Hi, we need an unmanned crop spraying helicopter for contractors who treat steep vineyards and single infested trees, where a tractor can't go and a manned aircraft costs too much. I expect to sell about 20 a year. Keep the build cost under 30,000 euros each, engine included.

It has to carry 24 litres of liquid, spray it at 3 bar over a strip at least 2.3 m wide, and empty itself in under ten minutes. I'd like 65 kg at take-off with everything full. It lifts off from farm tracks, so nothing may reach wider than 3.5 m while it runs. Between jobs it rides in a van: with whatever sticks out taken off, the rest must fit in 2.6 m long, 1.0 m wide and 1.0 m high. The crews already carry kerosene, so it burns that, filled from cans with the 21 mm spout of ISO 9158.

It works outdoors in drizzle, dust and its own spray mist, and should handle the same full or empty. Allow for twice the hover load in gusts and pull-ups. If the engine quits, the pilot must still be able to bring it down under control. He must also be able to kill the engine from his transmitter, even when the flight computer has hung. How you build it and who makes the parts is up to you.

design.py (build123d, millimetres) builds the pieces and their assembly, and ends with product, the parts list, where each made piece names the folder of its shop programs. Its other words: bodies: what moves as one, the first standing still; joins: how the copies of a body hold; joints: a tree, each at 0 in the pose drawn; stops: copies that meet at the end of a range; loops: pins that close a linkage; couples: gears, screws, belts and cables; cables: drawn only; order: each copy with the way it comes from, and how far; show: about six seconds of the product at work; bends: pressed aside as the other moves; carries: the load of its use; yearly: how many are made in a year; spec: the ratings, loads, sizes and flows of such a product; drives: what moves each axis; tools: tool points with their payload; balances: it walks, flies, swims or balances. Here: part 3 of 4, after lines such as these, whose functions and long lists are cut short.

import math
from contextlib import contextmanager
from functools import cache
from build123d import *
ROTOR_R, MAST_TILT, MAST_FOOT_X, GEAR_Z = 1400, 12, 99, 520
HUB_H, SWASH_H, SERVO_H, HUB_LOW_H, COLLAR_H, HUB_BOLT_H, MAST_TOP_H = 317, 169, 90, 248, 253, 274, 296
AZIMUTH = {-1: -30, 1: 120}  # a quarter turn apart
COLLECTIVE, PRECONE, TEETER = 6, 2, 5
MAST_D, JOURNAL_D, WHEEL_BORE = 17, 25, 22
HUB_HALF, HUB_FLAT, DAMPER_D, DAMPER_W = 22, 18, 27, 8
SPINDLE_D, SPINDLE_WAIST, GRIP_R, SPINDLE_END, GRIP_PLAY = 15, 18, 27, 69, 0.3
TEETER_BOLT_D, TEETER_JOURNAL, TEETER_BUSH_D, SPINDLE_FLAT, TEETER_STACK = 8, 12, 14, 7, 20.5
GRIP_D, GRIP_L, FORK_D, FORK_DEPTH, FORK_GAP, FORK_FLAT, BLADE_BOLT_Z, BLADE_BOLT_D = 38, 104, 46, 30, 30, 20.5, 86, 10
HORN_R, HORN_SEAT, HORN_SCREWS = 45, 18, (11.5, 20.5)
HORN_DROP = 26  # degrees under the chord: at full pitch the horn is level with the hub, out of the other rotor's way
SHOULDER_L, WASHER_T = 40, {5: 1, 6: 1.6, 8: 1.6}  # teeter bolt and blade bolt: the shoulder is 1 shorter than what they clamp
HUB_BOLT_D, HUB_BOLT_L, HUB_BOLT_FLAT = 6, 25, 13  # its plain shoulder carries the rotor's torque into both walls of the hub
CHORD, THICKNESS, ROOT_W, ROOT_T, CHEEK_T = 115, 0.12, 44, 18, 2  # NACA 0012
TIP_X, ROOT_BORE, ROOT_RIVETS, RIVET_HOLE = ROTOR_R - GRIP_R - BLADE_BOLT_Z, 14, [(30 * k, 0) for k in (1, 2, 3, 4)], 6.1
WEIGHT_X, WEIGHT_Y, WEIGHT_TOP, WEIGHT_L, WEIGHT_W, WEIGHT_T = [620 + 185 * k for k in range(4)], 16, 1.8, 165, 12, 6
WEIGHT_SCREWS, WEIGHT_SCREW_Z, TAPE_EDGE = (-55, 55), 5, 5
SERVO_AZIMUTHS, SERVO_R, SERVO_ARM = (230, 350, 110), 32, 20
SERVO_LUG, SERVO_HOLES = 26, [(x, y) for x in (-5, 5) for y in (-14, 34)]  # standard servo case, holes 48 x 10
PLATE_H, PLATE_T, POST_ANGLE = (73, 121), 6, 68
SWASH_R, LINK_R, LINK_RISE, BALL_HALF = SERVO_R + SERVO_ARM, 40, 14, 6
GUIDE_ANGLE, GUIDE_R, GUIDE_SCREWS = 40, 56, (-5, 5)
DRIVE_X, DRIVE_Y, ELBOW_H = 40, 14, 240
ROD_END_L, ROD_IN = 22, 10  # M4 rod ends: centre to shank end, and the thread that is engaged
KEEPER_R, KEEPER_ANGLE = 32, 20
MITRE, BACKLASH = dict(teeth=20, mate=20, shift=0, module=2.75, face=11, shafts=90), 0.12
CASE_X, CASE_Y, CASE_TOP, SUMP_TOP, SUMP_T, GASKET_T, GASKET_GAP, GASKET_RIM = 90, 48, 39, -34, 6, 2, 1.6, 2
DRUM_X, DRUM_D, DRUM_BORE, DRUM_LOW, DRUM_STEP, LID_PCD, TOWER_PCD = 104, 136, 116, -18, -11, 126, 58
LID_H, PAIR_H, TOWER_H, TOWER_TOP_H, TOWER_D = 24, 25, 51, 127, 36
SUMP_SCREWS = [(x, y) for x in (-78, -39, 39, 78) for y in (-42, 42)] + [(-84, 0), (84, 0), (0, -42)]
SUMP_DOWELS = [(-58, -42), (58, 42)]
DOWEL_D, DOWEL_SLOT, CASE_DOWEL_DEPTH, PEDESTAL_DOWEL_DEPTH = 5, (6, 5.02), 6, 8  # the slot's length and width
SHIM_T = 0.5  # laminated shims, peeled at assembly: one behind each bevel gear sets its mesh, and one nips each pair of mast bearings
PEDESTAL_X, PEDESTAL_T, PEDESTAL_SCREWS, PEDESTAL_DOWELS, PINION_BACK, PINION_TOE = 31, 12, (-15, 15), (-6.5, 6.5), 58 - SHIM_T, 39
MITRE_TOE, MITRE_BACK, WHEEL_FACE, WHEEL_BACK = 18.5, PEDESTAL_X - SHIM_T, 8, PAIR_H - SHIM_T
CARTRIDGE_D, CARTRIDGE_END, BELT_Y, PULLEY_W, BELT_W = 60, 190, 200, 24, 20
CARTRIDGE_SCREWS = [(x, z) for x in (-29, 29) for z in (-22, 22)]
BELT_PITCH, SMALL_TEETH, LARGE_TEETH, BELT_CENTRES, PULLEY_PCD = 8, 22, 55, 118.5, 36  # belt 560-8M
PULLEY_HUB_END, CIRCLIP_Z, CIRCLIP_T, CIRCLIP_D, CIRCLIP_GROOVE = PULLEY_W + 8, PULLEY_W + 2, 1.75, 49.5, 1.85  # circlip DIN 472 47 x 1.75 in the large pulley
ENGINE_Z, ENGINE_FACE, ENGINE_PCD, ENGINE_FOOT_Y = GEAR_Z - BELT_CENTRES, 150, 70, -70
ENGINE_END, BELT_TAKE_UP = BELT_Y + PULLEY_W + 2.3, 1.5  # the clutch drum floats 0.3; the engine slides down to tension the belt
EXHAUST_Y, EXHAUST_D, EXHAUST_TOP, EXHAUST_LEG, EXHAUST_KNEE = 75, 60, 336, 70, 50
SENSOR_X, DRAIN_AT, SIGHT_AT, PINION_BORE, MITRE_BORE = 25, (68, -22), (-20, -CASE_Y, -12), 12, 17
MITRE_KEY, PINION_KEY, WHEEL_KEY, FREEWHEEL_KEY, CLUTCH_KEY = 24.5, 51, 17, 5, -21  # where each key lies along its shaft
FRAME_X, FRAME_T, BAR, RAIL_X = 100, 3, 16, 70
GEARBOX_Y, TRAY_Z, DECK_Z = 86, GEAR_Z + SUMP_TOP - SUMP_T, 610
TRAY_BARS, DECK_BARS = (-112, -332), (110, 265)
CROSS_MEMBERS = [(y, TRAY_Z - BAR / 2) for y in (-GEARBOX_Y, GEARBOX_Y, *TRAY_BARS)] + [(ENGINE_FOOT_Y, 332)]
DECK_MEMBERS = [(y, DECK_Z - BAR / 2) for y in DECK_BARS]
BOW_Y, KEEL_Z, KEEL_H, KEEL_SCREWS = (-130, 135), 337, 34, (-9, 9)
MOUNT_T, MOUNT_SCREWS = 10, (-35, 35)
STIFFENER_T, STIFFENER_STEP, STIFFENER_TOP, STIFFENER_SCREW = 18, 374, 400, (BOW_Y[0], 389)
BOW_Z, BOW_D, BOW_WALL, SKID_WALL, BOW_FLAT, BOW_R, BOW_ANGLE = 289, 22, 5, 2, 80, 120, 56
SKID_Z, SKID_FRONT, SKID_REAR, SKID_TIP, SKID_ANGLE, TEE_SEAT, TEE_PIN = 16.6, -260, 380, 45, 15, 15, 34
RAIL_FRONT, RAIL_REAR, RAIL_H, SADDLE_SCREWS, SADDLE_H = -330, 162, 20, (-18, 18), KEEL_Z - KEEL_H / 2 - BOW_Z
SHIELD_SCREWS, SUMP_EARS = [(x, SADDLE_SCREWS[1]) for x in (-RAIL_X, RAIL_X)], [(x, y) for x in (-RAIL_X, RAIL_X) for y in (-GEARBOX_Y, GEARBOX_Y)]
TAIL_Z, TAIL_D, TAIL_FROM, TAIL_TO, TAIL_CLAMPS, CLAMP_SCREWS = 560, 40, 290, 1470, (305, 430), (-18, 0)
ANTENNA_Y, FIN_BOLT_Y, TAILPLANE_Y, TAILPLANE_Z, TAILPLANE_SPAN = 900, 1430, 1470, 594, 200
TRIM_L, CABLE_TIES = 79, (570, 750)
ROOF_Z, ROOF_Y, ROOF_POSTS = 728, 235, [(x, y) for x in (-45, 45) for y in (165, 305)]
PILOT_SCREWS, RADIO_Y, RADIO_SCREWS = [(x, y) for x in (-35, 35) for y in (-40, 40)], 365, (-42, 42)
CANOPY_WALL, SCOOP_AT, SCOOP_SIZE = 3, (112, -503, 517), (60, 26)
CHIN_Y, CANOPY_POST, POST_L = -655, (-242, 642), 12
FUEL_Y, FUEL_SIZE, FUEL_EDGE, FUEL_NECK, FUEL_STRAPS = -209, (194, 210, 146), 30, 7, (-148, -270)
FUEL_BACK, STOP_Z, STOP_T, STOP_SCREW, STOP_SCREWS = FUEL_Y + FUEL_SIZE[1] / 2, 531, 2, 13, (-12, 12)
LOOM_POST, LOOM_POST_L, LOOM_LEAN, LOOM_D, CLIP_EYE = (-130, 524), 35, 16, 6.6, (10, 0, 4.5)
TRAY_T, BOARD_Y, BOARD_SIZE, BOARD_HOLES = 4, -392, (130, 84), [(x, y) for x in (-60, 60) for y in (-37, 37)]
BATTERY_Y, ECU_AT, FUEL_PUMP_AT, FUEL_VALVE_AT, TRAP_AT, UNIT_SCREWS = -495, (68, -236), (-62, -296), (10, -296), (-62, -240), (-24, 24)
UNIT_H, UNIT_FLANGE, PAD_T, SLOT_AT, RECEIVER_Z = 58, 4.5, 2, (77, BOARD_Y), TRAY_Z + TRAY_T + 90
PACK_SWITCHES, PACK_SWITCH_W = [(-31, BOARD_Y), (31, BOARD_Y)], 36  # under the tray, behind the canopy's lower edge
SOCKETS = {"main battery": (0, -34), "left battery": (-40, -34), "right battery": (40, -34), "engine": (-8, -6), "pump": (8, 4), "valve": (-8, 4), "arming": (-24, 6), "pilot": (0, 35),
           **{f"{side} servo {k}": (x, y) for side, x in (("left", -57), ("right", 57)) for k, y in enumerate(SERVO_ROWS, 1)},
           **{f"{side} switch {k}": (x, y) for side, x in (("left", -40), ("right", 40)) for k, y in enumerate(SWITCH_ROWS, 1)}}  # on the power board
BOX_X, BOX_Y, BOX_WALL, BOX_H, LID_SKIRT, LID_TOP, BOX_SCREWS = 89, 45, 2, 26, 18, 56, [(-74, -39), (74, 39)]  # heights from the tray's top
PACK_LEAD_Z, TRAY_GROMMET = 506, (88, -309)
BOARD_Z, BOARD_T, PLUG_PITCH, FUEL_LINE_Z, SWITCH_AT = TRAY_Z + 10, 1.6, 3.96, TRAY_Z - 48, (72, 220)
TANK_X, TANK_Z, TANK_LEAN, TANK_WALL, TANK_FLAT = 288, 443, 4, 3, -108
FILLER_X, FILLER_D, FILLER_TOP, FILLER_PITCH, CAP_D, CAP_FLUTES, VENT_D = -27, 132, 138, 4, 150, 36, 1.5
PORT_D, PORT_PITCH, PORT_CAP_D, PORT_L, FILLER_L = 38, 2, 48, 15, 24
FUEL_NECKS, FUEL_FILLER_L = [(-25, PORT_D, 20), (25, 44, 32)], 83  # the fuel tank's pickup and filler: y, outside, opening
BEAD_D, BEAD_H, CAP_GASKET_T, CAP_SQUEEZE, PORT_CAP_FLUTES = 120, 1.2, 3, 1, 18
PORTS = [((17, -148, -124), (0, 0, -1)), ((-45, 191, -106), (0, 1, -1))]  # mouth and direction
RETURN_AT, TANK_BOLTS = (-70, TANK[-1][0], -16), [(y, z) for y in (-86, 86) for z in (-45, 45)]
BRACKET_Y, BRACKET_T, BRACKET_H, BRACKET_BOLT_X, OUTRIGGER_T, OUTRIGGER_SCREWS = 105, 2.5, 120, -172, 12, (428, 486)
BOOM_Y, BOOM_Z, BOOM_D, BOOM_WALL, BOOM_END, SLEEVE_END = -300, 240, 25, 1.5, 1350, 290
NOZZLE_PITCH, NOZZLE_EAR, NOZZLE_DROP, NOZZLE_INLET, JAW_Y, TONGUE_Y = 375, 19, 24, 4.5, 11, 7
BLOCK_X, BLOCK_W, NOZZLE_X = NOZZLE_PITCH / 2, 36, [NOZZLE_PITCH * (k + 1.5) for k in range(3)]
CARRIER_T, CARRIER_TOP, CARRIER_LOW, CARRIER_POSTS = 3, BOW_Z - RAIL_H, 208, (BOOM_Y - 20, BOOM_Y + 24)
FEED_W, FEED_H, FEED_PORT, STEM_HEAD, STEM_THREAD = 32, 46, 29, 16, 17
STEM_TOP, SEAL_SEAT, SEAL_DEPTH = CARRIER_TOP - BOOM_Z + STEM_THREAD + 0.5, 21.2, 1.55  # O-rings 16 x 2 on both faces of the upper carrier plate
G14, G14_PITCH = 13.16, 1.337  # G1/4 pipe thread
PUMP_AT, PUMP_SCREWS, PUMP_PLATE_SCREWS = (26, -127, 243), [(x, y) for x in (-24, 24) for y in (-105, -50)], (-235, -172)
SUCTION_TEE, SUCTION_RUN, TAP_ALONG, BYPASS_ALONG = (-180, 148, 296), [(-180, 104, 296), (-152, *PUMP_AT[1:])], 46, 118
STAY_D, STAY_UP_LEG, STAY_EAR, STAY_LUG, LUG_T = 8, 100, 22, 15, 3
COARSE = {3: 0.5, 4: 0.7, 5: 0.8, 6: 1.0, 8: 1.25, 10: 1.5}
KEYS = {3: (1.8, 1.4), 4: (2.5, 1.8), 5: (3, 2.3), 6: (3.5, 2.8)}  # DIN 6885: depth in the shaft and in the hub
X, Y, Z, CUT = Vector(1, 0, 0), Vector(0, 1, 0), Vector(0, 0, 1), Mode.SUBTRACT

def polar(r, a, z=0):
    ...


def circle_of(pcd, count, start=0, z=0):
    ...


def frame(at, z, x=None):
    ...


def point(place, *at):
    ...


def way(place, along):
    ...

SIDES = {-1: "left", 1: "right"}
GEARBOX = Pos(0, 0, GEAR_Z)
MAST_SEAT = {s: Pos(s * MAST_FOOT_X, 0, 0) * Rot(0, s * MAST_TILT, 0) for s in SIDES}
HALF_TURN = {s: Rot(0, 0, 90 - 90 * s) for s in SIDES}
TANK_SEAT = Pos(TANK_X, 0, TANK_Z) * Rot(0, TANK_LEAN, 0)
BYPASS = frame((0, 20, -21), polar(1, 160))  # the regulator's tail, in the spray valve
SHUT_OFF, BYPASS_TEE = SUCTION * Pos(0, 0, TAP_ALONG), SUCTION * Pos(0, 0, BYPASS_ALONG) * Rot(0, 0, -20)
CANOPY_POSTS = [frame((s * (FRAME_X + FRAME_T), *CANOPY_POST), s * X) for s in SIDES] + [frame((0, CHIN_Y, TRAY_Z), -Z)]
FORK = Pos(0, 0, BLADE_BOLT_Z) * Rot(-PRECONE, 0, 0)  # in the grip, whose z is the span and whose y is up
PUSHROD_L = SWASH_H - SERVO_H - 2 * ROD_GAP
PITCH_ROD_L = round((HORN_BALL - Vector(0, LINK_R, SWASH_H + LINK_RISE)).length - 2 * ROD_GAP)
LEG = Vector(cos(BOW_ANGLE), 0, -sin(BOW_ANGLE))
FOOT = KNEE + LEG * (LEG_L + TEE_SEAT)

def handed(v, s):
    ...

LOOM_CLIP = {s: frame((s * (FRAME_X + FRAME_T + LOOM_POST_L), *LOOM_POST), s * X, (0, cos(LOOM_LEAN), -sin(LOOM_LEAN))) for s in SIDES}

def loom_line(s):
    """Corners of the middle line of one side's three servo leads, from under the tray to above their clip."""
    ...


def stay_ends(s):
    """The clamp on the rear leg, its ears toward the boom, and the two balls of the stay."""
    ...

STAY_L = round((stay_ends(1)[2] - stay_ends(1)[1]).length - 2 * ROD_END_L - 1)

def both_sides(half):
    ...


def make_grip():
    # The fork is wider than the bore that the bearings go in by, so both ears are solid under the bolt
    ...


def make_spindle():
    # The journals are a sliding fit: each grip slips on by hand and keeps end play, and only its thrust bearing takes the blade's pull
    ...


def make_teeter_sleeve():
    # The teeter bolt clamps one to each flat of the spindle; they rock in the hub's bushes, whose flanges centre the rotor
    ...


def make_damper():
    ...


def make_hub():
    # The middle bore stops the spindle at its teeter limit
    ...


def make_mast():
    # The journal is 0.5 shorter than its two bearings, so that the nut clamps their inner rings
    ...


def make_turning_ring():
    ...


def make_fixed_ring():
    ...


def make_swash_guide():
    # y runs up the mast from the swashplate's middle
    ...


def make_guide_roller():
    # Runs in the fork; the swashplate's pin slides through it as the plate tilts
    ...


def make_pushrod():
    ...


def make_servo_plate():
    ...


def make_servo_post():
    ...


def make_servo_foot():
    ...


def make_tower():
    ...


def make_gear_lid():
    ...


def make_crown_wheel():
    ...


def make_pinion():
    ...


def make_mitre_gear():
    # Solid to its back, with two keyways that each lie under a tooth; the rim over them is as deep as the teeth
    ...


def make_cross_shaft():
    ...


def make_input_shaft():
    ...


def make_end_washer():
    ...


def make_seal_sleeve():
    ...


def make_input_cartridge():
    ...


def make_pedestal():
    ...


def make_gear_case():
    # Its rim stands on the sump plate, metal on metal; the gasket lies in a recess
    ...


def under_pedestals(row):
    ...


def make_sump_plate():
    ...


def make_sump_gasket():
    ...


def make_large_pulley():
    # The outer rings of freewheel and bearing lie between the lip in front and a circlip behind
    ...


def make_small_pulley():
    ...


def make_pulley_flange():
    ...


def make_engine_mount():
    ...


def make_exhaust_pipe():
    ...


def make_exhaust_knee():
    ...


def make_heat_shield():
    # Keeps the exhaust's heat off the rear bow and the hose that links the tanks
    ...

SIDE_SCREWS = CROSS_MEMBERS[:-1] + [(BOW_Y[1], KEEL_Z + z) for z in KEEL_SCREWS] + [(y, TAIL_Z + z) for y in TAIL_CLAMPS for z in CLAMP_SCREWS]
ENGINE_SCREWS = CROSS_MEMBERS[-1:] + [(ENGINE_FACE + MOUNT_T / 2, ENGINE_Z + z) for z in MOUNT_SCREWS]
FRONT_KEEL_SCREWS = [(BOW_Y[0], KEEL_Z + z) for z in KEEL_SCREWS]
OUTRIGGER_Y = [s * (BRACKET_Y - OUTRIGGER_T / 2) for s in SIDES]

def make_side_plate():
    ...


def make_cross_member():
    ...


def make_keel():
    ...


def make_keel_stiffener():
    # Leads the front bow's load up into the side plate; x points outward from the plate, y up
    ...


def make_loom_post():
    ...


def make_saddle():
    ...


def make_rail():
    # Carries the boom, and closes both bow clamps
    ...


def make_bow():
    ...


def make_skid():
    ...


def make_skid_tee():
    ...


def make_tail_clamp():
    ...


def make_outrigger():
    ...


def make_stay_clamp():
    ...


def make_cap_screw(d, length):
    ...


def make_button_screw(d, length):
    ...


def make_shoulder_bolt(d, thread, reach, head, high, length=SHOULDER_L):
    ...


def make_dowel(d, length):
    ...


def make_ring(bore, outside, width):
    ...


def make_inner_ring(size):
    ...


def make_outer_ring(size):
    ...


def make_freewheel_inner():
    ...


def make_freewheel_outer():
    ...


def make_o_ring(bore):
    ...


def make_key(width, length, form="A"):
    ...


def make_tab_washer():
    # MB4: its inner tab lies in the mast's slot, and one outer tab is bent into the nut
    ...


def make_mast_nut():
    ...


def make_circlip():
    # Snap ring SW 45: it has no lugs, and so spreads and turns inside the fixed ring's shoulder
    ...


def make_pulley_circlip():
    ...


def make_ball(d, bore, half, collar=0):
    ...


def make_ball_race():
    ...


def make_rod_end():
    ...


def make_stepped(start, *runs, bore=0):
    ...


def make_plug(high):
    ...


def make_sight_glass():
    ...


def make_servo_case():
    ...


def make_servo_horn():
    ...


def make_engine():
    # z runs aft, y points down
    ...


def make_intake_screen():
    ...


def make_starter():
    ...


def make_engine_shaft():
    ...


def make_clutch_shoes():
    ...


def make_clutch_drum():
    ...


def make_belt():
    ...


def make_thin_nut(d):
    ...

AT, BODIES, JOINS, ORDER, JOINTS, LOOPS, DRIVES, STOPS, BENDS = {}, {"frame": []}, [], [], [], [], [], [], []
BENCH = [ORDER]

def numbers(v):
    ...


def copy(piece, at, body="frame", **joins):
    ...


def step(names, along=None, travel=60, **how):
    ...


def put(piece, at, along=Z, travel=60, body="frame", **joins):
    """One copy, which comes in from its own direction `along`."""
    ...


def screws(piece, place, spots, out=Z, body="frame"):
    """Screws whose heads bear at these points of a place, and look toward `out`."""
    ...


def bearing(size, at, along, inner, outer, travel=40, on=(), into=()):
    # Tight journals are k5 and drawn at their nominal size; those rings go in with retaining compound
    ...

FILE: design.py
@contextmanager
def group(name, along, travel=120):
    """What is put together aside, and then comes in as one."""
    BENCH.append([])
    yield
    ORDER.append({"group": name, "steps": BENCH.pop()})
    step(["@" + name], along, travel)


def joint(name, kind, on, at, axis=Z, **more):
    JOINTS.append({"name": name, "type": kind, "on": on, "moves": name, "at": numbers(at.position), "axis": [round(c, 7) for c in way(at, axis)], **more})
    return name


def rod_end(ball, toward, body, ball_body):
    along, pin = (toward - ball.position).normalized(), way(ball, Z)
    step([copy("Rod end", frame(ball.position, pin - along * pin.dot(along), along), body), copy("Rod end ball", ball, ball_body)], -along, 14)


def control_rod(name, piece, length, balls, bodies, along):
    """A rod with a rod end and its jam nut at each ball; each ball's screw comes from its own z."""
    low, high = (b.position for b in balls)
    line = frame(low, high - low)
    with group(name, along, 30):
        put(piece, line * Pos(0, 0, ((high - low).length - length) / 2), body=name)
        for ball, other in ((low, high), (high, low)):
            put("Jam nut", frame(ball, other - ball) * Pos(0, 0, ROD_END_L), -Z, 16, name)
        rod_end(balls[0], high, name, bodies[0])
        rod_end(balls[1], low, name, bodies[1])
    for ball, body in zip(balls, bodies):
        screws("Cap screw M4x20", ball, [(0, 0, BALL_HALF)], body=body)
    joint(name, "ball", bodies[0], line)
    LOOPS.append({"between": [name, bodies[1]], "at": numbers(high), "axis": numbers(way(line, Z)), "type": "ball"})


def through_bolt(piece, d, middle, half, body):
    put(piece, middle * Pos(0, 0, half), body=body)
    put(f"Washer M{d}", middle * frame((0, 0, -half), -Z), travel=20, body=body)
    put(f"Locknut M{d}", middle * frame((0, 0, -half - WASHER_T[d]), -Z), travel=20, body=body)


def end_screw(at, body):
    # It holds the hub on; the key carries the torque
    put("End washer", at, body=body, travel=10)
    screws("Button screw M5x12", at, [(0, 0, 2.5)], body=body)


def fit_side(s):
    with group(f"{SIDES[s]} side", s * X, 60):
        put("Side plate", frame((s * (FRAME_X + FRAME_T / 2) - FRAME_T / 2, 0, 0), X, Y))
        step([copy("Outrigger", HALF_TURN[s] * Pos(0, y, 0)) for y in OUTRIGGER_Y], s * X)
        put("Keel stiffener", frame((s * (FRAME_X + FRAME_T), BOW_Y[0], 0), -s * Y, s * X), X)
        screws("Button screw M5x12", Location(), [(s * FRAME_X, y, z) for y in OUTRIGGER_Y for z in OUTRIGGER_SCREWS] + [(s * FRAME_X, *STIFFENER_SCREW)], -s * X)
        put("Loom post", LOOM_CLIP[s] * Pos(0, 0, -LOOM_POST_L))
        screws("Button screw M4x10", Location(), [(s * FRAME_X, *LOOM_POST)], -s * X)


def fit_frame():
    fit_side(-1)
    step([copy("Cross member", Pos(0, y, z)) for y, z in CROSS_MEMBERS] + [copy("Keel", Pos(0, y, KEEL_Z)) for y in BOW_Y] + [copy("Tail clamp", frame((0, y, TAIL_Z), -Y, X)) for y in TAIL_CLAMPS], X)
    axis = frame((0, 0, ENGINE_Z), Y, X)
    pulley = axis * Pos(0, 0, BELT_Y)
    with group("power unit", X, 220):
        step([copy("Engine", axis), copy("Intake screen", axis), copy("Starter", axis), copy("Engine shaft", axis, joint("engine", "hinge", "frame", pulley))])
        put("Engine mount", axis * Pos(0, 0, ENGINE_FACE), travel=90)
        screws("Cap screw M5x20", axis, circle_of(ENGINE_PCD, 4, 45, ENGINE_FACE + MOUNT_T))
        put("Key 5x12", pulley * Pos(5.5, 0, CLUTCH_KEY), X, 10, "engine")
        step([copy("Clutch shoes", pulley, "engine"), copy("Clutch drum", pulley, "engine")], Y, 70)  # engaged; at idle the drum and its pulley stand still
        put("Small pulley", pulley, body="engine")
        put("Pulley flange", pulley * Pos(0, 0, PULLEY_W), body="engine")
        screws("Cap screw M4x35", pulley, circle_of(PULLEY_PCD, 4, 0, PULLEY_W + 2), body="engine")
        end_screw(axis * Pos(0, 0, ENGINE_END), "engine")
    fit_side(1)
    screws("Cap screw M5x16", Location(), [(s * RAIL_X, ENGINE_FOOT_Y, CROSS_MEMBERS[-1][1] + BAR / 2 + 4) for s in SIDES])
    for s in SIDES:
        screws("Button screw M5x12", Location(), [(s * (FRAME_X + FRAME_T), y, z) for y, z in SIDE_SCREWS + ENGINE_SCREWS], s * X)
        screws("Cap screw M5x30", Location(), [(s * (FRAME_X + FRAME_T + STIFFENER_T), y, z) for y, z in FRONT_KEEL_SCREWS], s * X)


def fit_exhaust():
    top = frame((0, EXHAUST_Y, EXHAUST_TOP), -Z, Y)
    knee = top * Pos(0, 0, EXHAUST_LEG) * Rot(0, 45, 0)
    with group("exhaust", -Z):
        first = put("Exhaust pipe", top)
        middle = put("Exhaust knee", knee, weld=first)  # TIG
        put("Exhaust pipe", knee * Pos(0, 0, EXHAUST_KNEE) * Rot(0, 45, 0) * Pos(0, 0, EXHAUST_LEG) * Rot(180, 0, 0), -Z, weld=middle)
        put("Exhaust clamp", top * Pos(0, 0, -9), -Z, clamp=[first, "Engine-1"])


def fit_landing_gear():
    for s in SIDES:
        for y in BOW_Y:
            saddle = frame((s * RAIL_X, y, BOW_Z), X, Y)
            put("Saddle", saddle, -Y)
            screws("Cap screw M5x20", saddle, [(0, SADDLE_H - 10, 0)], -Y)
    tees = {s: [] for s in SIDES}
    for y in BOW_Y:
        with group(f"bow at {y}", -Z, 60):
            bow = put("Bow", Pos(0, y, 0))
            for s in SIDES:
                if y > 0:
                    step([copy("Stay clamp", stay_ends(s)[0], clamp=bow)], handed(LEG, s), 120)
                tee = Pos(0, y, 0) * HALF_TURN[s] * frame(FOOT, -LEG, LEG.cross(Y))
                tees[s].append(put("Skid tee", tee, -Z, glue=bow))
                put("Dowel 4x30", tee * frame((0, -15, TEE_PIN), Y), press=tees[s][-1])
    for s in SIDES:
        put("Rail", Pos(s * RAIL_X, 0, BOW_Z), -Z, 30)
    put("Heat shield", Pos(0, BOW_Y[1], CARRIER_TOP - 1), Y, 90)
    screws("Cap screw M5x30", Location(), [(s * RAIL_X, y + v, CARRIER_TOP - (y > 0 and v > 0)) for s in SIDES for y in BOW_Y for v in SADDLE_SCREWS], -Z)
    for s in SIDES:
        put("Skid", Pos(s * FOOT.X, 0, SKID_Z), -Y, 560, glue=tees[s])

def fit_gearbox():
    cross, drive = GEARBOX * frame((0, 0, 0), X, Z), GEARBOX * frame((0, 0, 0), Y, X)
    turning = drive * Rot(0, 0, 180 / MITRE["teeth"])
    sump = GEARBOX * Pos(0, 0, SUMP_TOP - SUMP_T)
    joint("cross shaft", "hinge", "frame", cross)
    joint("input shaft", "hinge", "frame", drive * Pos(0, 0, CARTRIDGE_END / 2))
    with group("gearbox", Z, 200):
        plate = put("Sump plate", sump)
        step([copy("Dowel 5x12", sump * Pos(x, y, 0.5), press=plate) for x, y in SUMP_DOWELS + under_pedestals(PEDESTAL_DOWELS)], Z, 20)
        with group("cross shaft set", Z):
            axle = put("Cross shaft", cross, body="cross shaft")
            for turn in HALF_TURN.values():
                put("Square key 5x12", cross * turn * Pos(5.5, 0, MITRE_KEY), X, 10, "cross shaft")
            put("Mitre gear", cross, body="cross shaft")
            put("Shim 17x22", cross * Pos(0, 0, MITRE_BACK), body="cross shaft")
            for s in SIDES:
                seat = GEARBOX * frame((s * PEDESTAL_X, 0, 0), s * X, s * Y)
                rings = bearing("6003", seat, Z, "cross shaft", "frame", on=axle)
                put("Pedestal", seat, press=rings[1])
                pinion = GEARBOX * frame((s * MAST_FOOT_X, 0, 0), -s * X, Z)
                put("Shim 12x22", pinion * Pos(0, 0, PINION_BACK), -Z, 25, "cross shaft")
                put("Key 4x18", cross * Pos(3.5, 0, s * PINION_KEY), X, 3, "cross shaft")
                put("Pinion", pinion, -Z, body="cross shaft")
                end_screw(pinion * Pos(0, 0, PINION_TOE) * Rot(180, 0, 0), "cross shaft")
        feet = [(x, y, -1) for x, y in under_pedestals(PEDESTAL_SCREWS)]
        step([copy("Bonded seal", sump * Pos(at)) for at in feet], -Z, 10)
        screws("Cap screw M5x16", sump, feet, -Z)
        put("Sump gasket", GEARBOX * Pos(0, 0, SUMP_TOP), travel=80)
        put("Gear case", GEARBOX, travel=80)
        screws("Cap screw M4x16", sump, [(x, y, 0) for x, y in SUMP_SCREWS], -Z)
        put("Drain plug", sump * frame((*DRAIN_AT, 0), -Z))  # beside the engine, so that the oil falls clear of it
        put("Sight glass", GEARBOX * frame(SIGHT_AT, -Y))
        put("Breather", GEARBOX * Pos(0, 0, CASE_TOP))
        put("Speed sensor", GEARBOX * frame((SENSOR_X, -CASE_Y, 0), -Y))
        with group("input set", Y, 60):
            housing = put("Input cartridge", drive)
            put("O-ring 57x2", drive * Pos(0, 0, 42.35), -Z, 20)
            axle = put("Input shaft", turning, travel=200, body="input shaft")
            bearing("6004", drive * Pos(0, 0, PEDESTAL_X), -Z, "input shaft", "frame", on=axle, into=housing)
            bearing("6004", drive * Pos(0, 0, CARTRIDGE_END - 19), Z, "input shaft", "frame", 70, on=axle, into=housing)
            put("Seal sleeve", turning, body="input shaft")
            put("Input seal", drive * Pos(0, 0, CARTRIDGE_END - 6), press=housing)
            put("Shim 17x22", turning * Pos(0, 0, MITRE_BACK), -Z, 20, "input shaft")
            for turn in HALF_TURN.values():
                put("Square key 5x12", turning * turn * Pos(5.5, 0, MITRE_KEY), X, 10, "input shaft")
            put("Mitre gear", turning, -Z, body="input shaft")
            end_screw(turning * Pos(0, 0, MITRE_TOE) * Rot(180, 0, 0), "input shaft")
        screws("Button screw M5x12", drive, [(x, z, CASE_Y + 6) for x, z in CARTRIDGE_SCREWS])
        for s in SIDES:
            fit_mast(s)
    screws("Cap screw M5x16", sump, [(x, y, SUMP_T) for x, y in SUMP_EARS])
    pulley = turning * Pos(0, 0, BELT_Y)
    put("Key 6x14", pulley * Pos(6.5, 0, FREEWHEEL_KEY), X, 10, "input shaft")
    with group("freewheel pulley", Y, 40):  # one body with the shaft; in autorotation the shaft overruns the pulley
        wheel = put("Large pulley", pulley, body="input shaft")
        step([copy("Freewheel inner", pulley * Pos(0, 0, -2), "input shaft"), copy("Freewheel outer", pulley * Pos(0, 0, -2), "input shaft", press=wheel)], Y)
        put("Key 3x12", pulley * Pos(47 / 2 - KEYS[3][0], 0, FREEWHEEL_KEY), body="input shaft", glue=wheel)  # in retaining compound
        bearing("6204", pulley * Pos(0, 0, 12), Z, "input shaft", "input shaft", on=axle, into=wheel)
        put("Pulley circlip", pulley * Pos(0, 0, CIRCLIP_Z) * Rot(0, 0, 180), travel=20, body="input shaft", snap=wheel)
    end_screw(pulley * Pos(0, 0, PULLEY_W + 2), "input shaft")
    put("Belt", drive * Pos(0, 0, BELT_Y + (PULLEY_W - BELT_W) / 2), travel=32)


def fit_mast(s):
    seat = GEARBOX * MAST_SEAT[s]
    rotor, body = seat * Rot(0, 0, AZIMUTH[s]), joint(f"{SIDES[s]} mast", "hinge", "frame", seat * Pos(0, 0, TOWER_H))
    with group(f"{body} set", way(seat, Z), 60):
        lid = put("Gear lid", seat)
        put("O-ring 113x2", seat * Pos(0, 0, LID_H - 3.85), -Z, 20)
        put("Shim 41x47", seat * Pos(0, 0, PAIR_H - SHIM_T))
        pair = [bearing("7005", seat * Pos(0, 0, PAIR_H + 12 * k), Z, body, "frame", into=lid)[0] for k in range(2)]
        mast = put("Mast", rotor, body=body, press=pair)
        put("Shim 22x32", rotor * Pos(0, 0, WHEEL_BACK), -Z, body=body)
        step([copy("Key 6x14", rotor * Pos(7.5, 0, WHEEL_KEY), body)], path=[numbers(way(rotor, X * 4)), numbers(way(rotor, Z * -40))])
        put("Crown wheel", rotor, -Z, body=body)
        put("Tab washer", rotor * Pos(0, 0, WHEEL_FACE - 1), -Z, body=body)
        put("Mast nut", rotor * Pos(0, 0, WHEEL_FACE - 7), -Z, body=body)
        tower = put("Tower", seat * Rot(0, 0, SERVO_AZIMUTHS[0] + POST_ANGLE), travel=260)
        bearing("6903", seat * Pos(0, 0, TOWER_TOP_H - 7), Z, body, "frame", 190, on=mast, into=tower)
        screws("Cap screw M4x16", seat, circle_of(TOWER_PCD, 3, SERVO_AZIMUTHS[0] + POST_ANGLE + 60, TOWER_H + 5))
    screws("Button screw M4x12", seat, circle_of(LID_PCD, 8, 22.5, LID_H + 4))


def fit_controls(s):
    side, seat = SIDES[s], GEARBOX * MAST_SEAT[s]
    deck, rotor = seat * Rot(0, 0, SERVO_AZIMUTHS[0]), seat * Rot(0, 0, AZIMUTH[s])
    servos = [seat * Rot(0, 0, a) * Pos(SERVO_R, 0, SERVO_H) * Rot(90, 0, 0) for a in SERVO_AZIMUTHS]
    step([copy("Servo foot", deck * Pos(at)) for at in circle_of(TOWER_PCD, 3, POST_ANGLE, TOWER_H + 5)], way(seat, Z), 250)
    with group(f"{side} servo deck", way(seat, Z), 240):
        put("Servo plate", deck * Pos(0, 0, PLATE_H[0]))
        step([copy("Servo post", deck * Pos(at)) for at in circle_of(TOWER_PCD, 3, POST_ANGLE, PLATE_H[0] + PLATE_T)], way(seat, Z))
        put("Servo plate", deck * Pos(0, 0, PLATE_H[1]))
        for k, servo in enumerate(servos, 1):
            horn = joint(f"{side} servo {k}", "hinge", "frame", servo * Pos(0, 0, -20), range=[-45, 45])
            parts = [copy("Servo", servo), copy("Servo horn", servo, horn)]
            step(parts, way(servo, X))
            screws("Button screw M3x8", servo, [(x, y, 3 - SERVO_LUG) for x, y in SERVO_HOLES])
            DRIVES.append({"joint": horn, "by": parts, "rated": 2.2, "peak": 6.8, "speed": 400})
    screws("Cap screw M4x90", deck, circle_of(TOWER_PCD, 3, POST_ANGLE, TOWER_TOP_H))
    centre, still = rotor * Pos(0, 0, SWASH_H), deck * Pos(0, 0, SWASH_H)
    ball = joint(f"{side} collective", "slide", f"{side} mast", centre, range=[-15, 15])
    turning = joint(f"{side} cyclic", "ball", ball, centre)
    fixed = joint(f"{side} swashplate", "hinge", turning, centre)
    guide = still * frame(polar(GUIDE_R, GUIDE_ANGLE), polar(1, GUIDE_ANGLE), polar(1, GUIDE_ANGLE + 90))
    roller = joint(f"{side} guide roller", "slide", fixed, guide * Pos(0, 0, 1.5), range=[-1, 3])
    put("Swash guide", guide, travel=15)
    screws("Button screw M3x8", guide, [(x, PLATE_H[1] + PLATE_T / 2 - SWASH_H, 3) for x in GUIDE_SCREWS])
    with group(f"{side} swashplate set", way(seat, Z), 160):
        outer = put("Fixed ring", still, body=fixed)
        rings = bearing("6809", centre * Pos(0, 0, -3.5), Z, turning, fixed, into=outer)
        screws("Button screw M4x8", still, circle_of(2 * KEEPER_R, 3, KEEPER_ANGLE, 3.5), body=fixed)
        put("Dowel 4x30", still * frame(polar(33, GUIDE_ANGLE), polar(1, GUIDE_ANGLE)), body=fixed, press=outer)
        inner = put("Turning ring", centre, body=turning, press=rings[0])
        put("Circlip", centre * Pos(0, 0, -5), -Z, 20, turning, snap=inner)
        step([copy("Swash ball", centre, ball), copy("Swash ball race", centre, turning, press=inner)], way(seat, -Z))
        put("Guide roller", guide * Pos(0, 0, 1.5), body=roller)
    LOOPS.append({"between": ["frame", roller], "type": "slot", "at": numbers(point(guide, 0, 0, 1.5)), "axis": numbers(way(guide, Z)), "along": numbers(way(seat, Z))})
    for k, servo in enumerate(servos, 1):
        control_rod(f"{side} pushrod {k}", "Pushrod", PUSHROD_L, [servo * Pos(SERVO_ARM, up, 0) for up in (0, SWASH_H - SERVO_H)], [f"{side} servo {k}", fixed], way(servo, X))


def grips_of(s):
    """For each blade: its half of the rotor, and the same turned to the blade's pitch, at the hub."""
    halves = [GEARBOX * MAST_SEAT[s] * Rot(0, 0, AZIMUTH[s] + turn) for turn in (0, 180)]
    return [(f"{SIDES[s]} pitch {k}", half, half * Pos(0, 0, HUB_H) * Rot(s * COLLECTIVE, 0, 0)) for k, half in enumerate(halves, 1)]


def fit_head(s):
    side, rotor = SIDES[s], GEARBOX * MAST_SEAT[s] * Rot(0, 0, AZIMUTH[s])
    mast, turning, centre = f"{side} mast", f"{side} cyclic", rotor * Pos(0, 0, HUB_H)
    with group(f"{side} head", way(rotor, Z), 70):
        hub, teeter = put("Hub", rotor, body=mast), f"{side} teeter"
        cheeks = [centre * frame((0, 0, 0), t * Y) for t in SIDES]
        for cheek in cheeks:
            put("Teeter bush", cheek * Pos(0, 0, HUB_FLAT), travel=15, body=mast, press=hub)
        spindle = put("Spindle", centre * frame((0, 0, 0), X, Y), travel=100, body=teeter)
        for cheek in cheeks:
            put("Teeter sleeve", cheek, travel=20, body=teeter)
        through_bolt("Teeter bolt", 6, cheeks[0], TEETER_STACK, teeter)
        for pitch, half, blade in grips_of(s):
            damper = put("Damper", half * frame((HUB_HALF - DAMPER_W, 0, HUB_H), X), body=mast, glue=hub)
            BENDS.append([damper, spindle])
            grip, horn = blade * frame((GRIP_R, 0, 0), X, Y), blade * Rot(90 - s * (90 + HORN_DROP), 0, 0)
            with group(f"{pitch} grip", way(grip, Z), 60):
                housing = put("Grip", grip, body=pitch)
                bearing("6902", grip, -Z, teeter, pitch, into=housing)
                bearing("6902", grip * Pos(0, 0, 25), Z, teeter, pitch, 90, into=housing)
                put("Thrust shim", grip * Pos(0, 0, 32), travel=90, body=pitch)
                step([copy("Thrust bearing cage", grip * Pos(0, 0, 33), pitch), copy("Thrust bearing washer", grip * Pos(0, 0, 39.2), teeter)], way(grip, Z), 90)
                put("Pitch horn", horn, Y, body=pitch)
                screws("Button screw M4x12", horn, [(GRIP_R + z, HORN_SEAT + 6, 0) for z in HORN_SCREWS], Y, pitch)
            put("Spindle washer", grip * Pos(0, 0, SPINDLE_END - GRIP_R), travel=80, body=teeter)
            put("Cap screw M8x20", grip * Pos(0, 0, SPINDLE_END - GRIP_R + 3), travel=90, body=teeter)
    joint(teeter, "hinge", mast, centre, Y, range=[-TEETER, TEETER], holds_by=[damper, spindle])
    STOPS.extend({"joint": teeter, "at": t * TEETER, "between": [spindle, hub]} for t in SIDES)
    through_bolt("Hub bolt", 5, rotor * frame((0, 0, HUB_BOLT_H), X), HUB_BOLT_FLAT, mast)
    pivot, elbow, ball = (rotor * frame(at, Y, (DRIVE_X, 0, ELBOW_H - COLLAR_H)) for at in ((0, HUB_FLAT, COLLAR_H), (DRIVE_X, HUB_FLAT, ELBOW_H), (DRIVE_X, DRIVE_Y, SWASH_H + LINK_RISE)))
    arm = joint(f"{side} drive arm", "hinge", mast, pivot, range=[-28, 28])
    link = joint(f"{side} drive link", "hinge", arm, elbow, range=[-35, 35])
    shank = rotor * Pos(DRIVE_X, DRIVE_Y, SWASH_H + LINK_RISE + ROD_END_L)
    with group(f"{side} scissor", way(rotor, Y), 90):
        put("Drive link", shank, body=link)
        put("Stud M4x20", shank * Pos(0, 0, ROD_IN), -Z, 15, link)
        rod_end(ball, shank.position, link, turning)
        put("Drive arm", pivot * Pos(0, 0, 0.2), body=arm)
        put("Shoulder screw", elbow, body=link)
    put("Shoulder screw", pivot, travel=15, body=mast)
    screws("Cap screw M4x20", ball, [(0, 0, BALL_HALF)], body=turning)
    LOOPS.append({"between": [link, turning], "at": numbers(ball.position), "axis": numbers(way(rotor, Z)), "type": "ball"})
    for k, (pitch, half, blade) in enumerate(grips_of(s), 1):
        joint(pitch, "hinge", teeter, blade * Pos(GRIP_R + 16, 0, 0), s * X, range=[-32, 26])
        balls = [half * frame((0, s * LINK_R, SWASH_H + LINK_RISE), -s * X), blade * Rot(-s * HORN_DROP, 0, 0) * frame((0, s * HORN_R, 0), -X)]
        control_rod(f"{side} pitch link {k}", "Pitch rod", PITCH_ROD_L, balls, [turning, pitch], way(half, s * Y))


def fit_blades(s):
    for pitch, _, blade in grips_of(s):
        root = blade * frame((GRIP_R, 0, 0), X, Y) * FORK * frame((0, 0, 0), Y, Z)
        with group(f"{pitch} blade", way(root, X), 50):
            wood = put(f"Blade {SIDES[s]}", root, body=pitch)
            step([copy("Nose weight", root * Pos(x, s * WEIGHT_Y, WEIGHT_TOP - WEIGHT_T), pitch, glue=wood) for x in WEIGHT_X], way(root, -Z), 20)
            screws("Sunk screw M3x8", root, [(x + u, s * WEIGHT_Y, WEIGHT_SCREW_Z) for x in WEIGHT_X for u in WEIGHT_SCREWS], body=pitch)
            put("Erosion tape", root * Rot(90 - 90 * s, 0, 0), Y, 30, pitch, glue=wood)
            for face in (root, root * Rot(180, 0, 0)):
                put("Root cheek", face * Pos(0, 0, ROOT_T / 2), body=pitch, glue=wood)
                put("Root bush", face, travel=20, body=pitch, glue=wood)
            screws("Rivet 6x22", root, [(x, y, ROOT_T / 2 + CHEEK_T) for x, y in ROOT_RIVETS], body=pitch)
        through_bolt("Blade bolt", 8, root, FORK_FLAT, pitch)


def fit_nose():
    tray, floor = Pos(0, 0, TRAY_Z), TRAY_Z + TRAY_T
    with group("nose", Z, 200):
        plate = put("Nose tray", tray)
        step([copy("Standoff", tray * Pos(x, BOARD_Y + y, 0), press=plate) for x, y in BOARD_HOLES], -Z, 20)  # self-clinching
        step([copy("Edge strip", tray * Pos(s * SLOT_AT[0], SLOT_AT[1], 0), snap=plate) for s in SIDES], Z, 10)
        step([copy("Small grommet", tray * Pos(x, y, 0), snap=plate) for x, y in both_sides([TRAY_GROMMET])], Z, 10)
        for piece, (x, y) in (("Engine controller", ECU_AT), ("Fuel pump", FUEL_PUMP_AT), ("Fuel valve", FUEL_VALVE_AT), ("Bubble trap", TRAP_AT), *(("Pack switch", at) for at in PACK_SWITCHES)):
            under = tray * Pos(x, y, 0) * Rot(180, 0, 0)
            put(piece, under)
            screws("Button screw M3x8", under, [(u, 0, UNIT_FLANGE) for u in UNIT_SCREWS])
    screws("Button screw M5x12", tray, [(s * RAIL_X, TRAY_BARS[0], TRAY_T) for s in SIDES])
    put("Firewall", Pos(0, TRAY_BARS[1] + 15, floor) * HALF_TURN[-1])
    screws("Button screw M5x12", tray, [(s * RAIL_X, TRAY_BARS[1], TRAY_T + 1) for s in SIDES])
    put("Power board", Pos(0, BOARD_Y, BOARD_Z))
    screws("Button screw M3x8", Pos(0, BOARD_Y, BOARD_Z), [(x, y, BOARD_T) for x, y in BOARD_HOLES])
    box = Pos(0, BOARD_Y, floor)
    put("Board box", box, glue=plate)  # bedded in sealant
    with group("board lid", Z, 60):
        put("Small grommet", box * Pos(*SOCKETS["pilot"], LID_TOP - TRAY_T), travel=10, snap=put("Board lid", box))
    screws("Cap screw M4x60", box, [(x, y, LID_TOP) for x, y in BOX_SCREWS])
    put("Receiver", frame((0, TRAY_BARS[1] + 14, RECEIVER_Z), -Y, X), glue="Firewall-1")  # on double-sided foam tape
    put("Battery pad", Pos(0, BATTERY_Y, floor), glue=plate)
    main, packs = put("Main battery", Pos(0, BATTERY_Y - 14, floor + PAD_T)), [put("Servo battery", Pos(s * 40, BATTERY_Y, floor + PAD_T)) for s in SIDES]
    step([copy("Short strap", tray * Pos(0, BATTERY_Y - 66, 0), tie=[plate, main])], in_place="tied")
    step([copy("Battery strap", tray * Pos(0, BATTERY_Y, 0), tie=[plate, *packs])], in_place="tied")
    for s in SIDES:
        stop = frame((s * FRAME_X, FUEL_BACK, STOP_Z), -s * X, s * Z)
        put("Tank stop", stop, travel=20)
        screws("Button screw M4x12", stop, [(x, STOP_SCREW, -FRAME_T) for x in STOP_SCREWS], -Z)
        step([copy("Locknut M4", stop * Pos(x, STOP_SCREW, STOP_T)) for x in STOP_SCREWS], -s * X, 10)
    tank = put("Fuel tank", Pos(0, FUEL_Y, floor + FUEL_SIZE[2] / 2), travel=200)
    pickup, filler = (Pos(0, FUEL_Y + y, floor + FUEL_SIZE[2] + FUEL_NECK + high) for (y, _, _), high in zip(FUEL_NECKS, (PORT_L, FUEL_FILLER_L)))
    step([copy("Tank strap", tray * Pos(0, y, 0), tie=[plate, tank]) for y in FUEL_STRAPS], in_place="tied")
    fit_port(tank, pickup * Rot(0, 0, 130), "Fuel pickup")
    fit_port(tank, filler, spigot="Fuel filler")
    for s in SIDES:
        put("Loom clip", LOOM_CLIP[s], travel=15)
        screws("Button screw M4x10", LOOM_CLIP[s], [(0, 0, 2)])
        line = loom_line(s)
        step([copy("Loom tie", frame((a + b) / 2, b - a, X.cross(b - a))) for a, b in zip(line[:2], line[1:])], in_place="tied")


def fit_port(tank, mouth, fitting=None, spigot="Port spigot"):
    put(spigot, mouth, weld=tank)
    put("Port gasket", mouth)
    put("Outlet cap" if fitting else "Drain cap", mouth * Pos(0, 0, 1.7))
    if fitting:
        put(fitting, mouth * Pos(0, 0, 9.7))


def fit_tail():
    axis = frame((0, 0, TAIL_Z), Y, X)
    boom = put("Tail boom", axis, travel=170, clamp=["Tail clamp-1", "Tail clamp-2"])
    screws("Cap screw M4x20", Location(), [(11, y, TAIL_Z + 33) for y in TAIL_CLAMPS], X)
    put("Satellite antenna", Pos(0, ANTENNA_Y, TAIL_Z), Y, 600, clamp=boom)
    step([copy("Cable tie", frame((0, y, TAIL_Z), -Y, X), tie=boom) for y in CABLE_TIES], in_place="tied")
    put("Trim weight", axis * Pos(0, 0, FIN_BOLT_Y), travel=90)
    fin = put("Fin", Location(), Y, 80)
    put("Tailplane", Pos(0, TAILPLANE_Y, TAILPLANE_Z), Y, 110, glue=fin)
    screws("Cap screw M4x55", Location(), [(24, FIN_BOLT_Y, TAIL_Z)], X)
    put("Locknut M4", frame((-24, FIN_BOLT_Y, TAIL_Z), -X))
    step([copy("Cross member", Pos(0, y, z)) for y, z in DECK_MEMBERS], Z)
    for s in SIDES:
        screws("Button screw M5x12", Location(), [(s * (FRAME_X + FRAME_T), y, z) for y, z in DECK_MEMBERS], s * X)
    deck, roof = Pos(0, 0, DECK_Z), Pos(0, ROOF_Y, ROOF_Z)
    with group("avionics", Z):
        put("Deck", deck)
        step([copy("Roof post", Pos(x, y, 0)) for x, y in ROOF_POSTS], Z)
        screws("Button screw M4x10", deck, [(x, y, 0) for x, y in ROOF_POSTS], -Z)
        put("Radio", deck * Pos(0, RADIO_Y, 2))
        screws("Button screw M3x12", deck, [(x, RADIO_Y, 2 + UNIT_FLANGE) for x in RADIO_SCREWS])
        step([copy("Locknut M3", deck * frame((x, RADIO_Y, 0), -Z)) for x in RADIO_SCREWS], -Z, 10)
        put("Arming switch", deck * Pos(*SWITCH_AT, 2), -Z)
        put("Switch nut", deck * Pos(*SWITCH_AT, 2))
        with group("roof", Z):
            put("Roof", roof)
            put("Flight controller", roof, -Z)
            screws("Button screw M4x10", roof, [(x, y, 3) for x, y in PILOT_SCREWS])
        screws("Button screw M4x10", Location(), [(x, y, ROOF_Z + 3) for x, y in ROOF_POSTS])
    screws("Button screw M5x12", deck, [(s * RAIL_X, y, 2) for s in SIDES for y in DECK_BARS])


def fit_nozzle(piece, at, *more):
    holder = copy(piece, at)
    # One bought unit: its button is screwed in and its tip held by the bayonet cap
    step([holder, copy("Nozzle button", at * frame((36, 0, -37), X), press=holder), copy("Nozzle tip", at * Pos(0, 0, -98), press=holder), *more], -Z, 30)


def fit_spray_kit():
    pump, boom = Pos(*PUMP_AT), Pos(0, BOOM_Y, 0)
    with group("pump set", -Y, 330):
        put("Spray pump", pump)
        put("Pump plate", Pos(0, 0, BOW_Z))
        screws("Button screw M4x10", pump, [(x, y, BOW_Z + 2 - PUMP_AT[2]) for x, y in PUMP_SCREWS])
    valve, strainer = put("Spray valve", pump * Pos(0, 22, 0), Y, 15), put("Strainer", pump * frame((-30, 0, 0), -X), travel=15)
    put("Small ear clip", pump * frame((-26, 84, 0), -X), travel=15, clamp=valve)
    put("Small ear clip", pump * Pos(0, 22, 0) * BYPASS * Pos(0, 0, 26), travel=15, clamp=valve)
    put("Ear clip", pump * frame((-108, 0, 0), -X), travel=15, clamp=strainer)
    screws("Button screw M5x12", Location(), [(s * RAIL_X, y, BOW_Z + 2) for s in SIDES for y in PUMP_PLATE_SCREWS])
    low = boom * Pos(0, 0, CARRIER_LOW - CARRIER_T)
    with group("upper carrier", -Y, 90):
        plate = put("Carrier plate", boom * Pos(0, 0, CARRIER_TOP - CARRIER_T))
        put("Grommet", boom * Pos(0, -16, CARRIER_TOP - CARRIER_T), travel=10, snap=plate)
    step([copy("Carrier post", Pos(s * RAIL_X, y, 0)) for s in SIDES for y in CARRIER_POSTS], -Z)
    with group("lower carrier", -Z):
        put("Carrier plate", low)
        put("Height sensor", low * Pos(0, -16, CARRIER_T))
        screws("Button screw M3x8", low, [(x, -16, CARRIER_T + UNIT_FLANGE) for x in UNIT_SCREWS])
    screws("Cap screw M5x80", Location(), [(s * RAIL_X, y, CARRIER_LOW - CARRIER_T) for s in SIDES for y in CARRIER_POSTS], -Z)
    for s in SIDES:
        block, span = boom * HALF_TURN[s] * Pos(BLOCK_X, 0, BOOM_Z), frame((0, BOOM_Y, BOOM_Z), s * X, -Z)
        lug = Pos(s * NOZZLE_X[1], BOOM_Y + JAW_Y, BOOM_Z - NOZZLE_EAR - STAY_LUG)
        with group(f"{SIDES[s]} boom", s * X, 70):
            put("Boom block", block)
            put("O-ring 16x2", block * Pos(0, 0, CARRIER_TOP - CARRIER_T - BOOM_Z - SEAL_DEPTH / 2))
            sleeve = put("Boom sleeve", span * Pos(0, 0, BLOCK_X + BLOCK_W / 2 + 4))
            tube = put("Boom tube", span, glue=sleeve)
            for x in NOZZLE_X:
                station = block * Pos(x - BLOCK_X, 0, 0)
                fit_nozzle("Nozzle body", station, copy("Nozzle seal", station))
                for turn in HALF_TURN.values():
                    put("Nozzle jaw", station * turn, Y, 20, clamp=tube)
            put("Stay lug", lug, Y)
            ears = [(x, t * NOZZLE_EAR) for x in NOZZLE_X for t in SIDES]
            screws("Button screw M4x30", boom, [(s * x, -JAW_Y, BOOM_Z + z) for x, z in ears], -Y)
            step([copy("Locknut M4", boom * frame((s * x, JAW_Y + LUG_T * (x == NOZZLE_X[1] and z < 0), BOOM_Z + z), Y, X)) for x, z in ears], Y, 10)
            put("Boom plug", span * Pos(0, 0, BOOM_END), glue=tube)
            put("Boom gasket", span * Pos(0, 0, BOOM_END + 42))
            put("Boom cap", span * Pos(0, 0, BOOM_END + 43.7))
        feed = block * Pos(0, 0, CARRIER_TOP - BOOM_Z)
        port = feed * frame((-FEED_W / 2, 0, FEED_PORT), -X, s * Y)
        with group(f"{SIDES[s]} feed", -Y):
            put("Feed block", feed)
            put("O-ring 16x2", feed * Pos(0, 0, SEAL_DEPTH / 2), -Z)
            fitting = put("Hose tail" if s > 0 else "Feed tee", port)
            put("Hose clip", port * Pos(0, 0, 24 if s > 0 else 56) * Rot(0, 0, -90 * s), clamp=fitting)
            if s < 0:
                put("Small ear clip", port * frame((20, 0, 30), X), clamp=fitting)
            top = Pos(point(feed, 0, 0, FEED_H))
            step([copy("Gauge", top), copy("Gauge dial", top * frame((0, -10, 43), -Y, X), press="Gauge-1")] if s > 0 else [copy("Bleed tap", top)], Z)  # the dial comes in the gauge
        with group(f"{SIDES[s]} stem", -Z, 90):
            put("Boom stem", block)
            put("O-ring 12.5x2", block * Pos(0, 0, -14), travel=70)
        fit_nozzle("Middle nozzle body", Pos(s * BLOCK_X, BOOM_Y, BOOM_Z - NOZZLE_DROP) * HALF_TURN[-1])
        clamp, inner, outer = stay_ends(s)
        line, balls = frame(inner, outer - inner) * Pos(0, 0, ((outer - inner).length - STAY_L) / 2), (frame(inner, way(clamp, Y)), Pos(outer))
        with group(f"{SIDES[s]} stay", Z + way(clamp, Y), 30):
            put("Stay", line)
            put("Stud M4x20", line * Pos(0, 0, ROD_IN), -Z, 15)
            put("Stud M4x20", line * Pos(0, 0, STAY_L + ROD_IN), Z, 15)
            rod_end(balls[0], outer, "frame", "frame")
            rod_end(balls[1], inner, "frame", "frame")
        screws("Cap screw M4x30", balls[0], [(0, 0, BALL_HALF)])
        screws("Cap screw M4x25", balls[1], [(0, 0, BALL_HALF)])
        put("Locknut M4", lug * frame((0, STAY_LUG, 0), -Z), travel=15)


def fit_tank(s):
    seat = HALF_TURN[s] * TANK_SEAT
    with group(f"{SIDES[s]} tank", s * X):
        tank = put("Spray tank", seat)
        for bolts in (TANK_BOLTS[:2], TANK_BOLTS[2:]):
            strip = copy("Backing strip", seat * frame((TANK_FLAT + TANK_WALL, bolts[0][0], 0), X, Y))
            step([strip], path=[numbers(way(seat, move)) for move in (X * (FILLER_X - TANK_FLAT), -Y * bolts[0][0], Z * 200)])
            step([copy("Rivet nut", seat * frame((TANK_FLAT, y, z), -X), crimp=[tank, strip]) for y, z in bolts], way(seat, -X), 25)
        step([copy("Tank bracket", seat * frame((TANK_FLAT - 1, t * (BRACKET_Y + BRACKET_T), 0), -X, -t * Z)) for t in SIDES], way(seat, -X))
        screws("Button screw M6x14", seat, [(TANK_FLAT - 1 - BRACKET_T, y, z) for y, z in TANK_BOLTS], -X)
        put("Filler neck", seat * Pos(FILLER_X, 0, FILLER_TOP), weld=tank)
        put("Cap gasket", seat * Pos(FILLER_X, 0, FILLER_TOP - CAP_SQUEEZE))
        put("Tank cap", seat * Pos(FILLER_X, 0, FILLER_TOP - CAP_SQUEEZE + CAP_GASKET_T))
        put("Return nipple" if s < 0 else "Blind plug", seat * frame(RETURN_AT, Y), press=tank)
        for at, along in PORTS:
            mouth = seat * frame(at, along, -X)
            fit_port(tank, mouth, "Tank elbow" if mouth.position.Y > 0 else None)
        put("Suction clip", AT["Tank elbow"][-1] * frame((28, 0, 21), X), clamp=f"Tank elbow-{len(AT['Tank elbow'])}")
    for t in SIDES:
        screws("Button screw M6x14", seat, [(BRACKET_BOLT_X, t * (BRACKET_Y + BRACKET_T), z) for _, z in TANK_BOLTS[:2]], t * Y)


def fit_suction_tee():
    with group("suction tee", Y):
        fitting = put("Suction tee", Pos(SUCTION_TEE))
        for along in (X, -X, -Y):
            put("Ear clip", Pos(SUCTION_TEE) * frame(along * 18, along), clamp=fitting)
    for piece, at in (("Shut-off tap", SHUT_OFF), ("Bypass tee", BYPASS_TEE)):
        with group(piece.lower(), -Z, 40):
            fitting = put(piece, at)
            for along in (Z, -Z):
                put("Ear clip", at * frame(along * 18, along), clamp=fitting)
    put("Small ear clip", BYPASS_TEE * frame(X * 18, X), travel=15, clamp=fitting)


def fit_canopy():
    for post, sheet in zip(CANOPY_POSTS, (FRAME_T, FRAME_T, TRAY_T)):
        put("Canopy post", post)
        put("Locknut M4", post * frame((0, 0, -sheet), -Z), travel=10)
    step([copy("Canopy", Location())], path=[[0, 0, -3.5], [0, -640, 0]])
    for post in CANOPY_POSTS:
        screws("Button screw M4x8", post, [(0, 0, POST_L + CANOPY_WALL)])


fit_frame()
fit_landing_gear()
fit_exhaust()
fit_gearbox()
for hand in SIDES:
    fit_controls(hand)
    fit_head(hand)
fit_nose()
fit_tail()
fit_spray_kit()
for hand in SIDES:
    fit_tank(hand)
fit_suction_tee()
fit_canopy()
for hand in SIDES:
    fit_blades(hand)


def placed(piece, places):
    return [place * piece for place in places]


def female(d, mouth, along, depth, pitch=None):
    return {"male": False, "d": d, "pitch": pitch or COARSE.get(d, G14_PITCH), "from": numbers(mouth), "to": numbers(Vector(mouth) + along * depth)}


def male(d, length, out=Z, shoulder=(0, 0, 0), pitch=None):
    return {**female(d, shoulder, -out, length, pitch), "male": True}


def made(folder, material, finish, **more):
    return {"folder": folder, "material": material, "finish": finish, **more}


if __name__ == "__main__":
    assembly = Compound(children=[
        *placed(make_side_plate(), AT["Side plate"]),  # Side plate
        *placed(make_cross_member(), AT["Cross member"]),  # Cross member
        *placed(make_keel(), AT["Keel"]),  # Keel
        *placed(make_tail_clamp(), AT["Tail clamp"]),  # Tail clamp
        *placed(make_engine(), AT["Engine"]),  # Engine
        *placed(make_intake_screen(), AT["Intake screen"]),  # Intake screen
        *placed(make_starter(), AT["Starter"]),  # Starter
        *placed(make_engine_shaft(), AT["Engine shaft"]),  # Engine shaft
        *placed(make_engine_mount(), AT["Engine mount"]),  # Engine mount
        *placed(make_cap_screw(5, 20), AT["Cap screw M5x20"]),  # Cap screw M5x20
        *placed(make_key(5, 12), AT["Key 5x12"]),  # Key 5x12
        *placed(make_clutch_shoes(), AT["Clutch shoes"]),  # Clutch shoes
        *placed(make_clutch_drum(), AT["Clutch drum"]),  # Clutch drum
        *placed(make_small_pulley(), AT["Small pulley"]),  # Small pulley
        *placed(make_pulley_flange(), AT["Pulley flange"]),  # Pulley flange
        *placed(make_cap_screw(4, 35), AT["Cap screw M4x35"]),  # Cap screw M4x35
        *placed(make_end_washer(), AT["End washer"]),  # End washer
        *placed(make_button_screw(5, 12), AT["Button screw M5x12"]),  # Button screw M5x12
        *placed(make_outrigger(), AT["Outrigger"]),  # Outrigger
        *placed(make_keel_stiffener(), AT["Keel stiffener"]),  # Keel stiffener
        *placed(make_loom_post(), AT["Loom post"]),  # Loom post
        *placed(make_saddle(), AT["Saddle"]),  # Saddle
        *placed(make_bow(), AT["Bow"]),  # Bow
        *placed(make_skid_tee(), AT["Skid tee"]),  # Skid tee
        *placed(make_dowel(4, 30), AT["Dowel 4x30"]),  # Dowel 4x30
        *placed(make_stay_clamp(), AT["Stay clamp"]),  # Stay clamp
        *placed(make_rail(), AT["Rail"]),  # Rail
        *placed(make_heat_shield(), AT["Heat shield"]),  # Heat shield
        *placed(make_cap_screw(5, 30), AT["Cap screw M5x30"]),  # Cap screw M5x30
        *placed(make_skid(), AT["Skid"]),  # Skid
        *placed(make_exhaust_pipe(), AT["Exhaust pipe"]),  # Exhaust pipe
        *placed(make_exhaust_knee(), AT["Exhaust knee"]),  # Exhaust knee
        *placed(make_ring(EXHAUST_D, EXHAUST_D + 3, 20), AT["Exhaust clamp"]),  # Exhaust clamp
        *placed(make_sump_plate(), AT["Sump plate"]),  # Sump plate
        *placed(make_cross_shaft(), AT["Cross shaft"]),  # Cross shaft
        *placed(make_key(5, 12, "B"), AT["Square key 5x12"]),  # Square key 5x12
        *placed(make_mitre_gear(), AT["Mitre gear"]),  # Mitre gear

        *placed(make_ring(17, 22, SHIM_T), AT["Shim 17x22"]),  # Shim 17x22
        *placed(make_inner_ring("6003"), AT["Bearing 6003 inner"]),  # Bearing 6003 inner
        *placed(make_outer_ring("6003"), AT["Bearing 6003 outer"]),  # Bearing 6003 outer
        *placed(make_pedestal(), AT["Pedestal"]),  # Pedestal
        *placed(make_ring(12, 22, SHIM_T), AT["Shim 12x22"]),  # Shim 12x22
        *placed(make_key(4, 18, "B"), AT["Key 4x18"]),  # Key 4x18
        *placed(make_pinion(), AT["Pinion"]),  # Pinion
        *placed(make_ring(5.7, 10, 1), AT["Bonded seal"]),  # Bonded seal
        *placed(make_cap_screw(5, 16), AT["Cap screw M5x16"]),  # Cap screw M5x16
        *placed(make_dowel(DOWEL_D, 12), AT["Dowel 5x12"]),  # Dowel 5x12
        *placed(make_sump_gasket(), AT["Sump gasket"]),  # Sump gasket
        *placed(make_gear_case(), AT["Gear case"]),  # Gear case
        *placed(make_cap_screw(4, 16), AT["Cap screw M4x16"]),  # Cap screw M4x16
        *placed(make_plug(6), AT["Drain plug"]),  # Drain plug
        *placed(make_sight_glass(), AT["Sight glass"]),  # Sight glass
        *placed(make_plug(14), AT["Breather"]),  # Breather
        *placed(make_stepped(-17, (8, 0), (13, 4), (8, 14)), AT["Speed sensor"]),  # Speed sensor
        *placed(make_input_cartridge(), AT["Input cartridge"]),  # Input cartridge
        *placed(make_o_ring(57), AT["O-ring 57x2"]),  # O-ring 57x2
        *placed(make_input_shaft(), AT["Input shaft"]),  # Input shaft
        *placed(make_inner_ring("6004"), AT["Bearing 6004 inner"]),  # Bearing 6004 inner
        *placed(make_outer_ring("6004"), AT["Bearing 6004 outer"]),  # Bearing 6004 outer
        *placed(make_seal_sleeve(), AT["Seal sleeve"]),  # Seal sleeve
        *placed(make_ring(25, 42, 6), AT["Input seal"]),  # Input seal
        *placed(make_gear_lid(), AT["Gear lid"]),  # Gear lid
        *placed(make_o_ring(113), AT["O-ring 113x2"]),  # O-ring 113x2
        *placed(make_ring(41, 47, SHIM_T), AT["Shim 41x47"]),  # Shim 41x47
        *placed(make_inner_ring("7005"), AT["Bearing 7005 inner"]),  # Bearing 7005 inner
        *placed(make_outer_ring("7005"), AT["Bearing 7005 outer"]),  # Bearing 7005 outer
        *placed(make_mast(), AT["Mast"]),  # Mast
        *placed(make_ring(22, 32, SHIM_T), AT["Shim 22x32"]),  # Shim 22x32
        *placed(make_key(6, 14, "B"), AT["Key 6x14"]),  # Key 6x14
        *placed(make_crown_wheel(), AT["Crown wheel"]),  # Crown wheel
        *placed(make_tab_washer(), AT["Tab washer"]),  # Tab washer
        *placed(make_mast_nut(), AT["Mast nut"]),  # Mast nut
        *placed(make_tower(), AT["Tower"]),  # Tower
        *placed(make_inner_ring("6903"), AT["Bearing 6903 inner"]),  # Bearing 6903 inner
        *placed(make_outer_ring("6903"), AT["Bearing 6903 outer"]),  # Bearing 6903 outer
        *placed(make_button_screw(4, 12), AT["Button screw M4x12"]),  # Button screw M4x12
        *placed(make_large_pulley(), AT["Large pulley"]),  # Large pulley
        *placed(make_freewheel_inner(), AT["Freewheel inner"]),  # Freewheel inner
        *placed(make_freewheel_outer(), AT["Freewheel outer"]),  # Freewheel outer
        *placed(make_key(3, 12), AT["Key 3x12"]),  # Key 3x12
        *placed(make_inner_ring("6204"), AT["Bearing 6204 inner"]),  # Bearing 6204 inner
        *placed(make_outer_ring("6204"), AT["Bearing 6204 outer"]),  # Bearing 6204 outer
        *placed(make_pulley_circlip(), AT["Pulley circlip"]),  # Pulley circlip
        *placed(make_belt(), AT["Belt"]),  # Belt
        *placed(make_servo_foot(), AT["Servo foot"]),  # Servo foot
        *placed(make_servo_plate(), AT["Servo plate"]),  # Servo plate
        *placed(make_servo_post(), AT["Servo post"]),  # Servo post
        *placed(make_servo_case(), AT["Servo"]),  # Servo
        *placed(make_servo_horn(), AT["Servo horn"]),  # Servo horn
        *placed(make_button_screw(3, 8), AT["Button screw M3x8"]),  # Button screw M3x8
        *placed(make_cap_screw(4, 90), AT["Cap screw M4x90"]),  # Cap screw M4x90
        *placed(make_swash_guide(), AT["Swash guide"]),  # Swash guide
        *placed(make_fixed_ring(), AT["Fixed ring"]),  # Fixed ring
        *placed(make_inner_ring("6809"), AT["Bearing 6809 inner"]),  # Bearing 6809 inner
        *placed(make_outer_ring("6809"), AT["Bearing 6809 outer"]),  # Bearing 6809 outer
        *placed(make_button_screw(4, 8), AT["Button screw M4x8"]),  # Button screw M4x8
        *placed(make_turning_ring(), AT["Turning ring"]),  # Turning ring
        *placed(make_circlip(), AT["Circlip"]),  # Circlip
        *placed(make_ball(29, MAST_D + 0.02, 10), AT["Swash ball"]),  # Swash ball
        *placed(make_ball_race(), AT["Swash ball race"]),  # Swash ball race
        *placed(make_guide_roller(), AT["Guide roller"]),  # Guide roller
        *placed(make_pushrod(), AT["Pushrod"]),  # Pushrod
        *placed(make_thin_nut(4), AT["Jam nut"]),  # Jam nut
        *placed(make_rod_end(), AT["Rod end"]),  # Rod end
        *placed(make_ball(9, 4.05, BALL_HALF, 6), AT["Rod end ball"]),  # Rod end ball
        *placed(make_cap_screw(4, 20), AT["Cap screw M4x20"]),  # Cap screw M4x20
        *placed(make_hub(), AT["Hub"]),  # Hub
        *placed(make_stepped(-8, (TEETER_BUSH_D + 0.03, 0), (20, 1), bore=TEETER_JOURNAL), AT["Teeter bush"]),  # Teeter bush
        *placed(make_spindle(), AT["Spindle"]),  # Spindle
        *placed(make_teeter_sleeve(), AT["Teeter sleeve"]),  # Teeter sleeve
        *placed(make_shoulder_bolt(TEETER_BOLT_D, 6, 11, 13, 5.5), AT["Teeter bolt"]),  # Teeter bolt
        *placed(make_ring(6.4, 12, WASHER_T[6]), AT["Washer M6"]),  # Washer M6
        *placed(make_damper(), AT["Damper"]),  # Damper
        *placed(make_grip(), AT["Grip"]),  # Grip
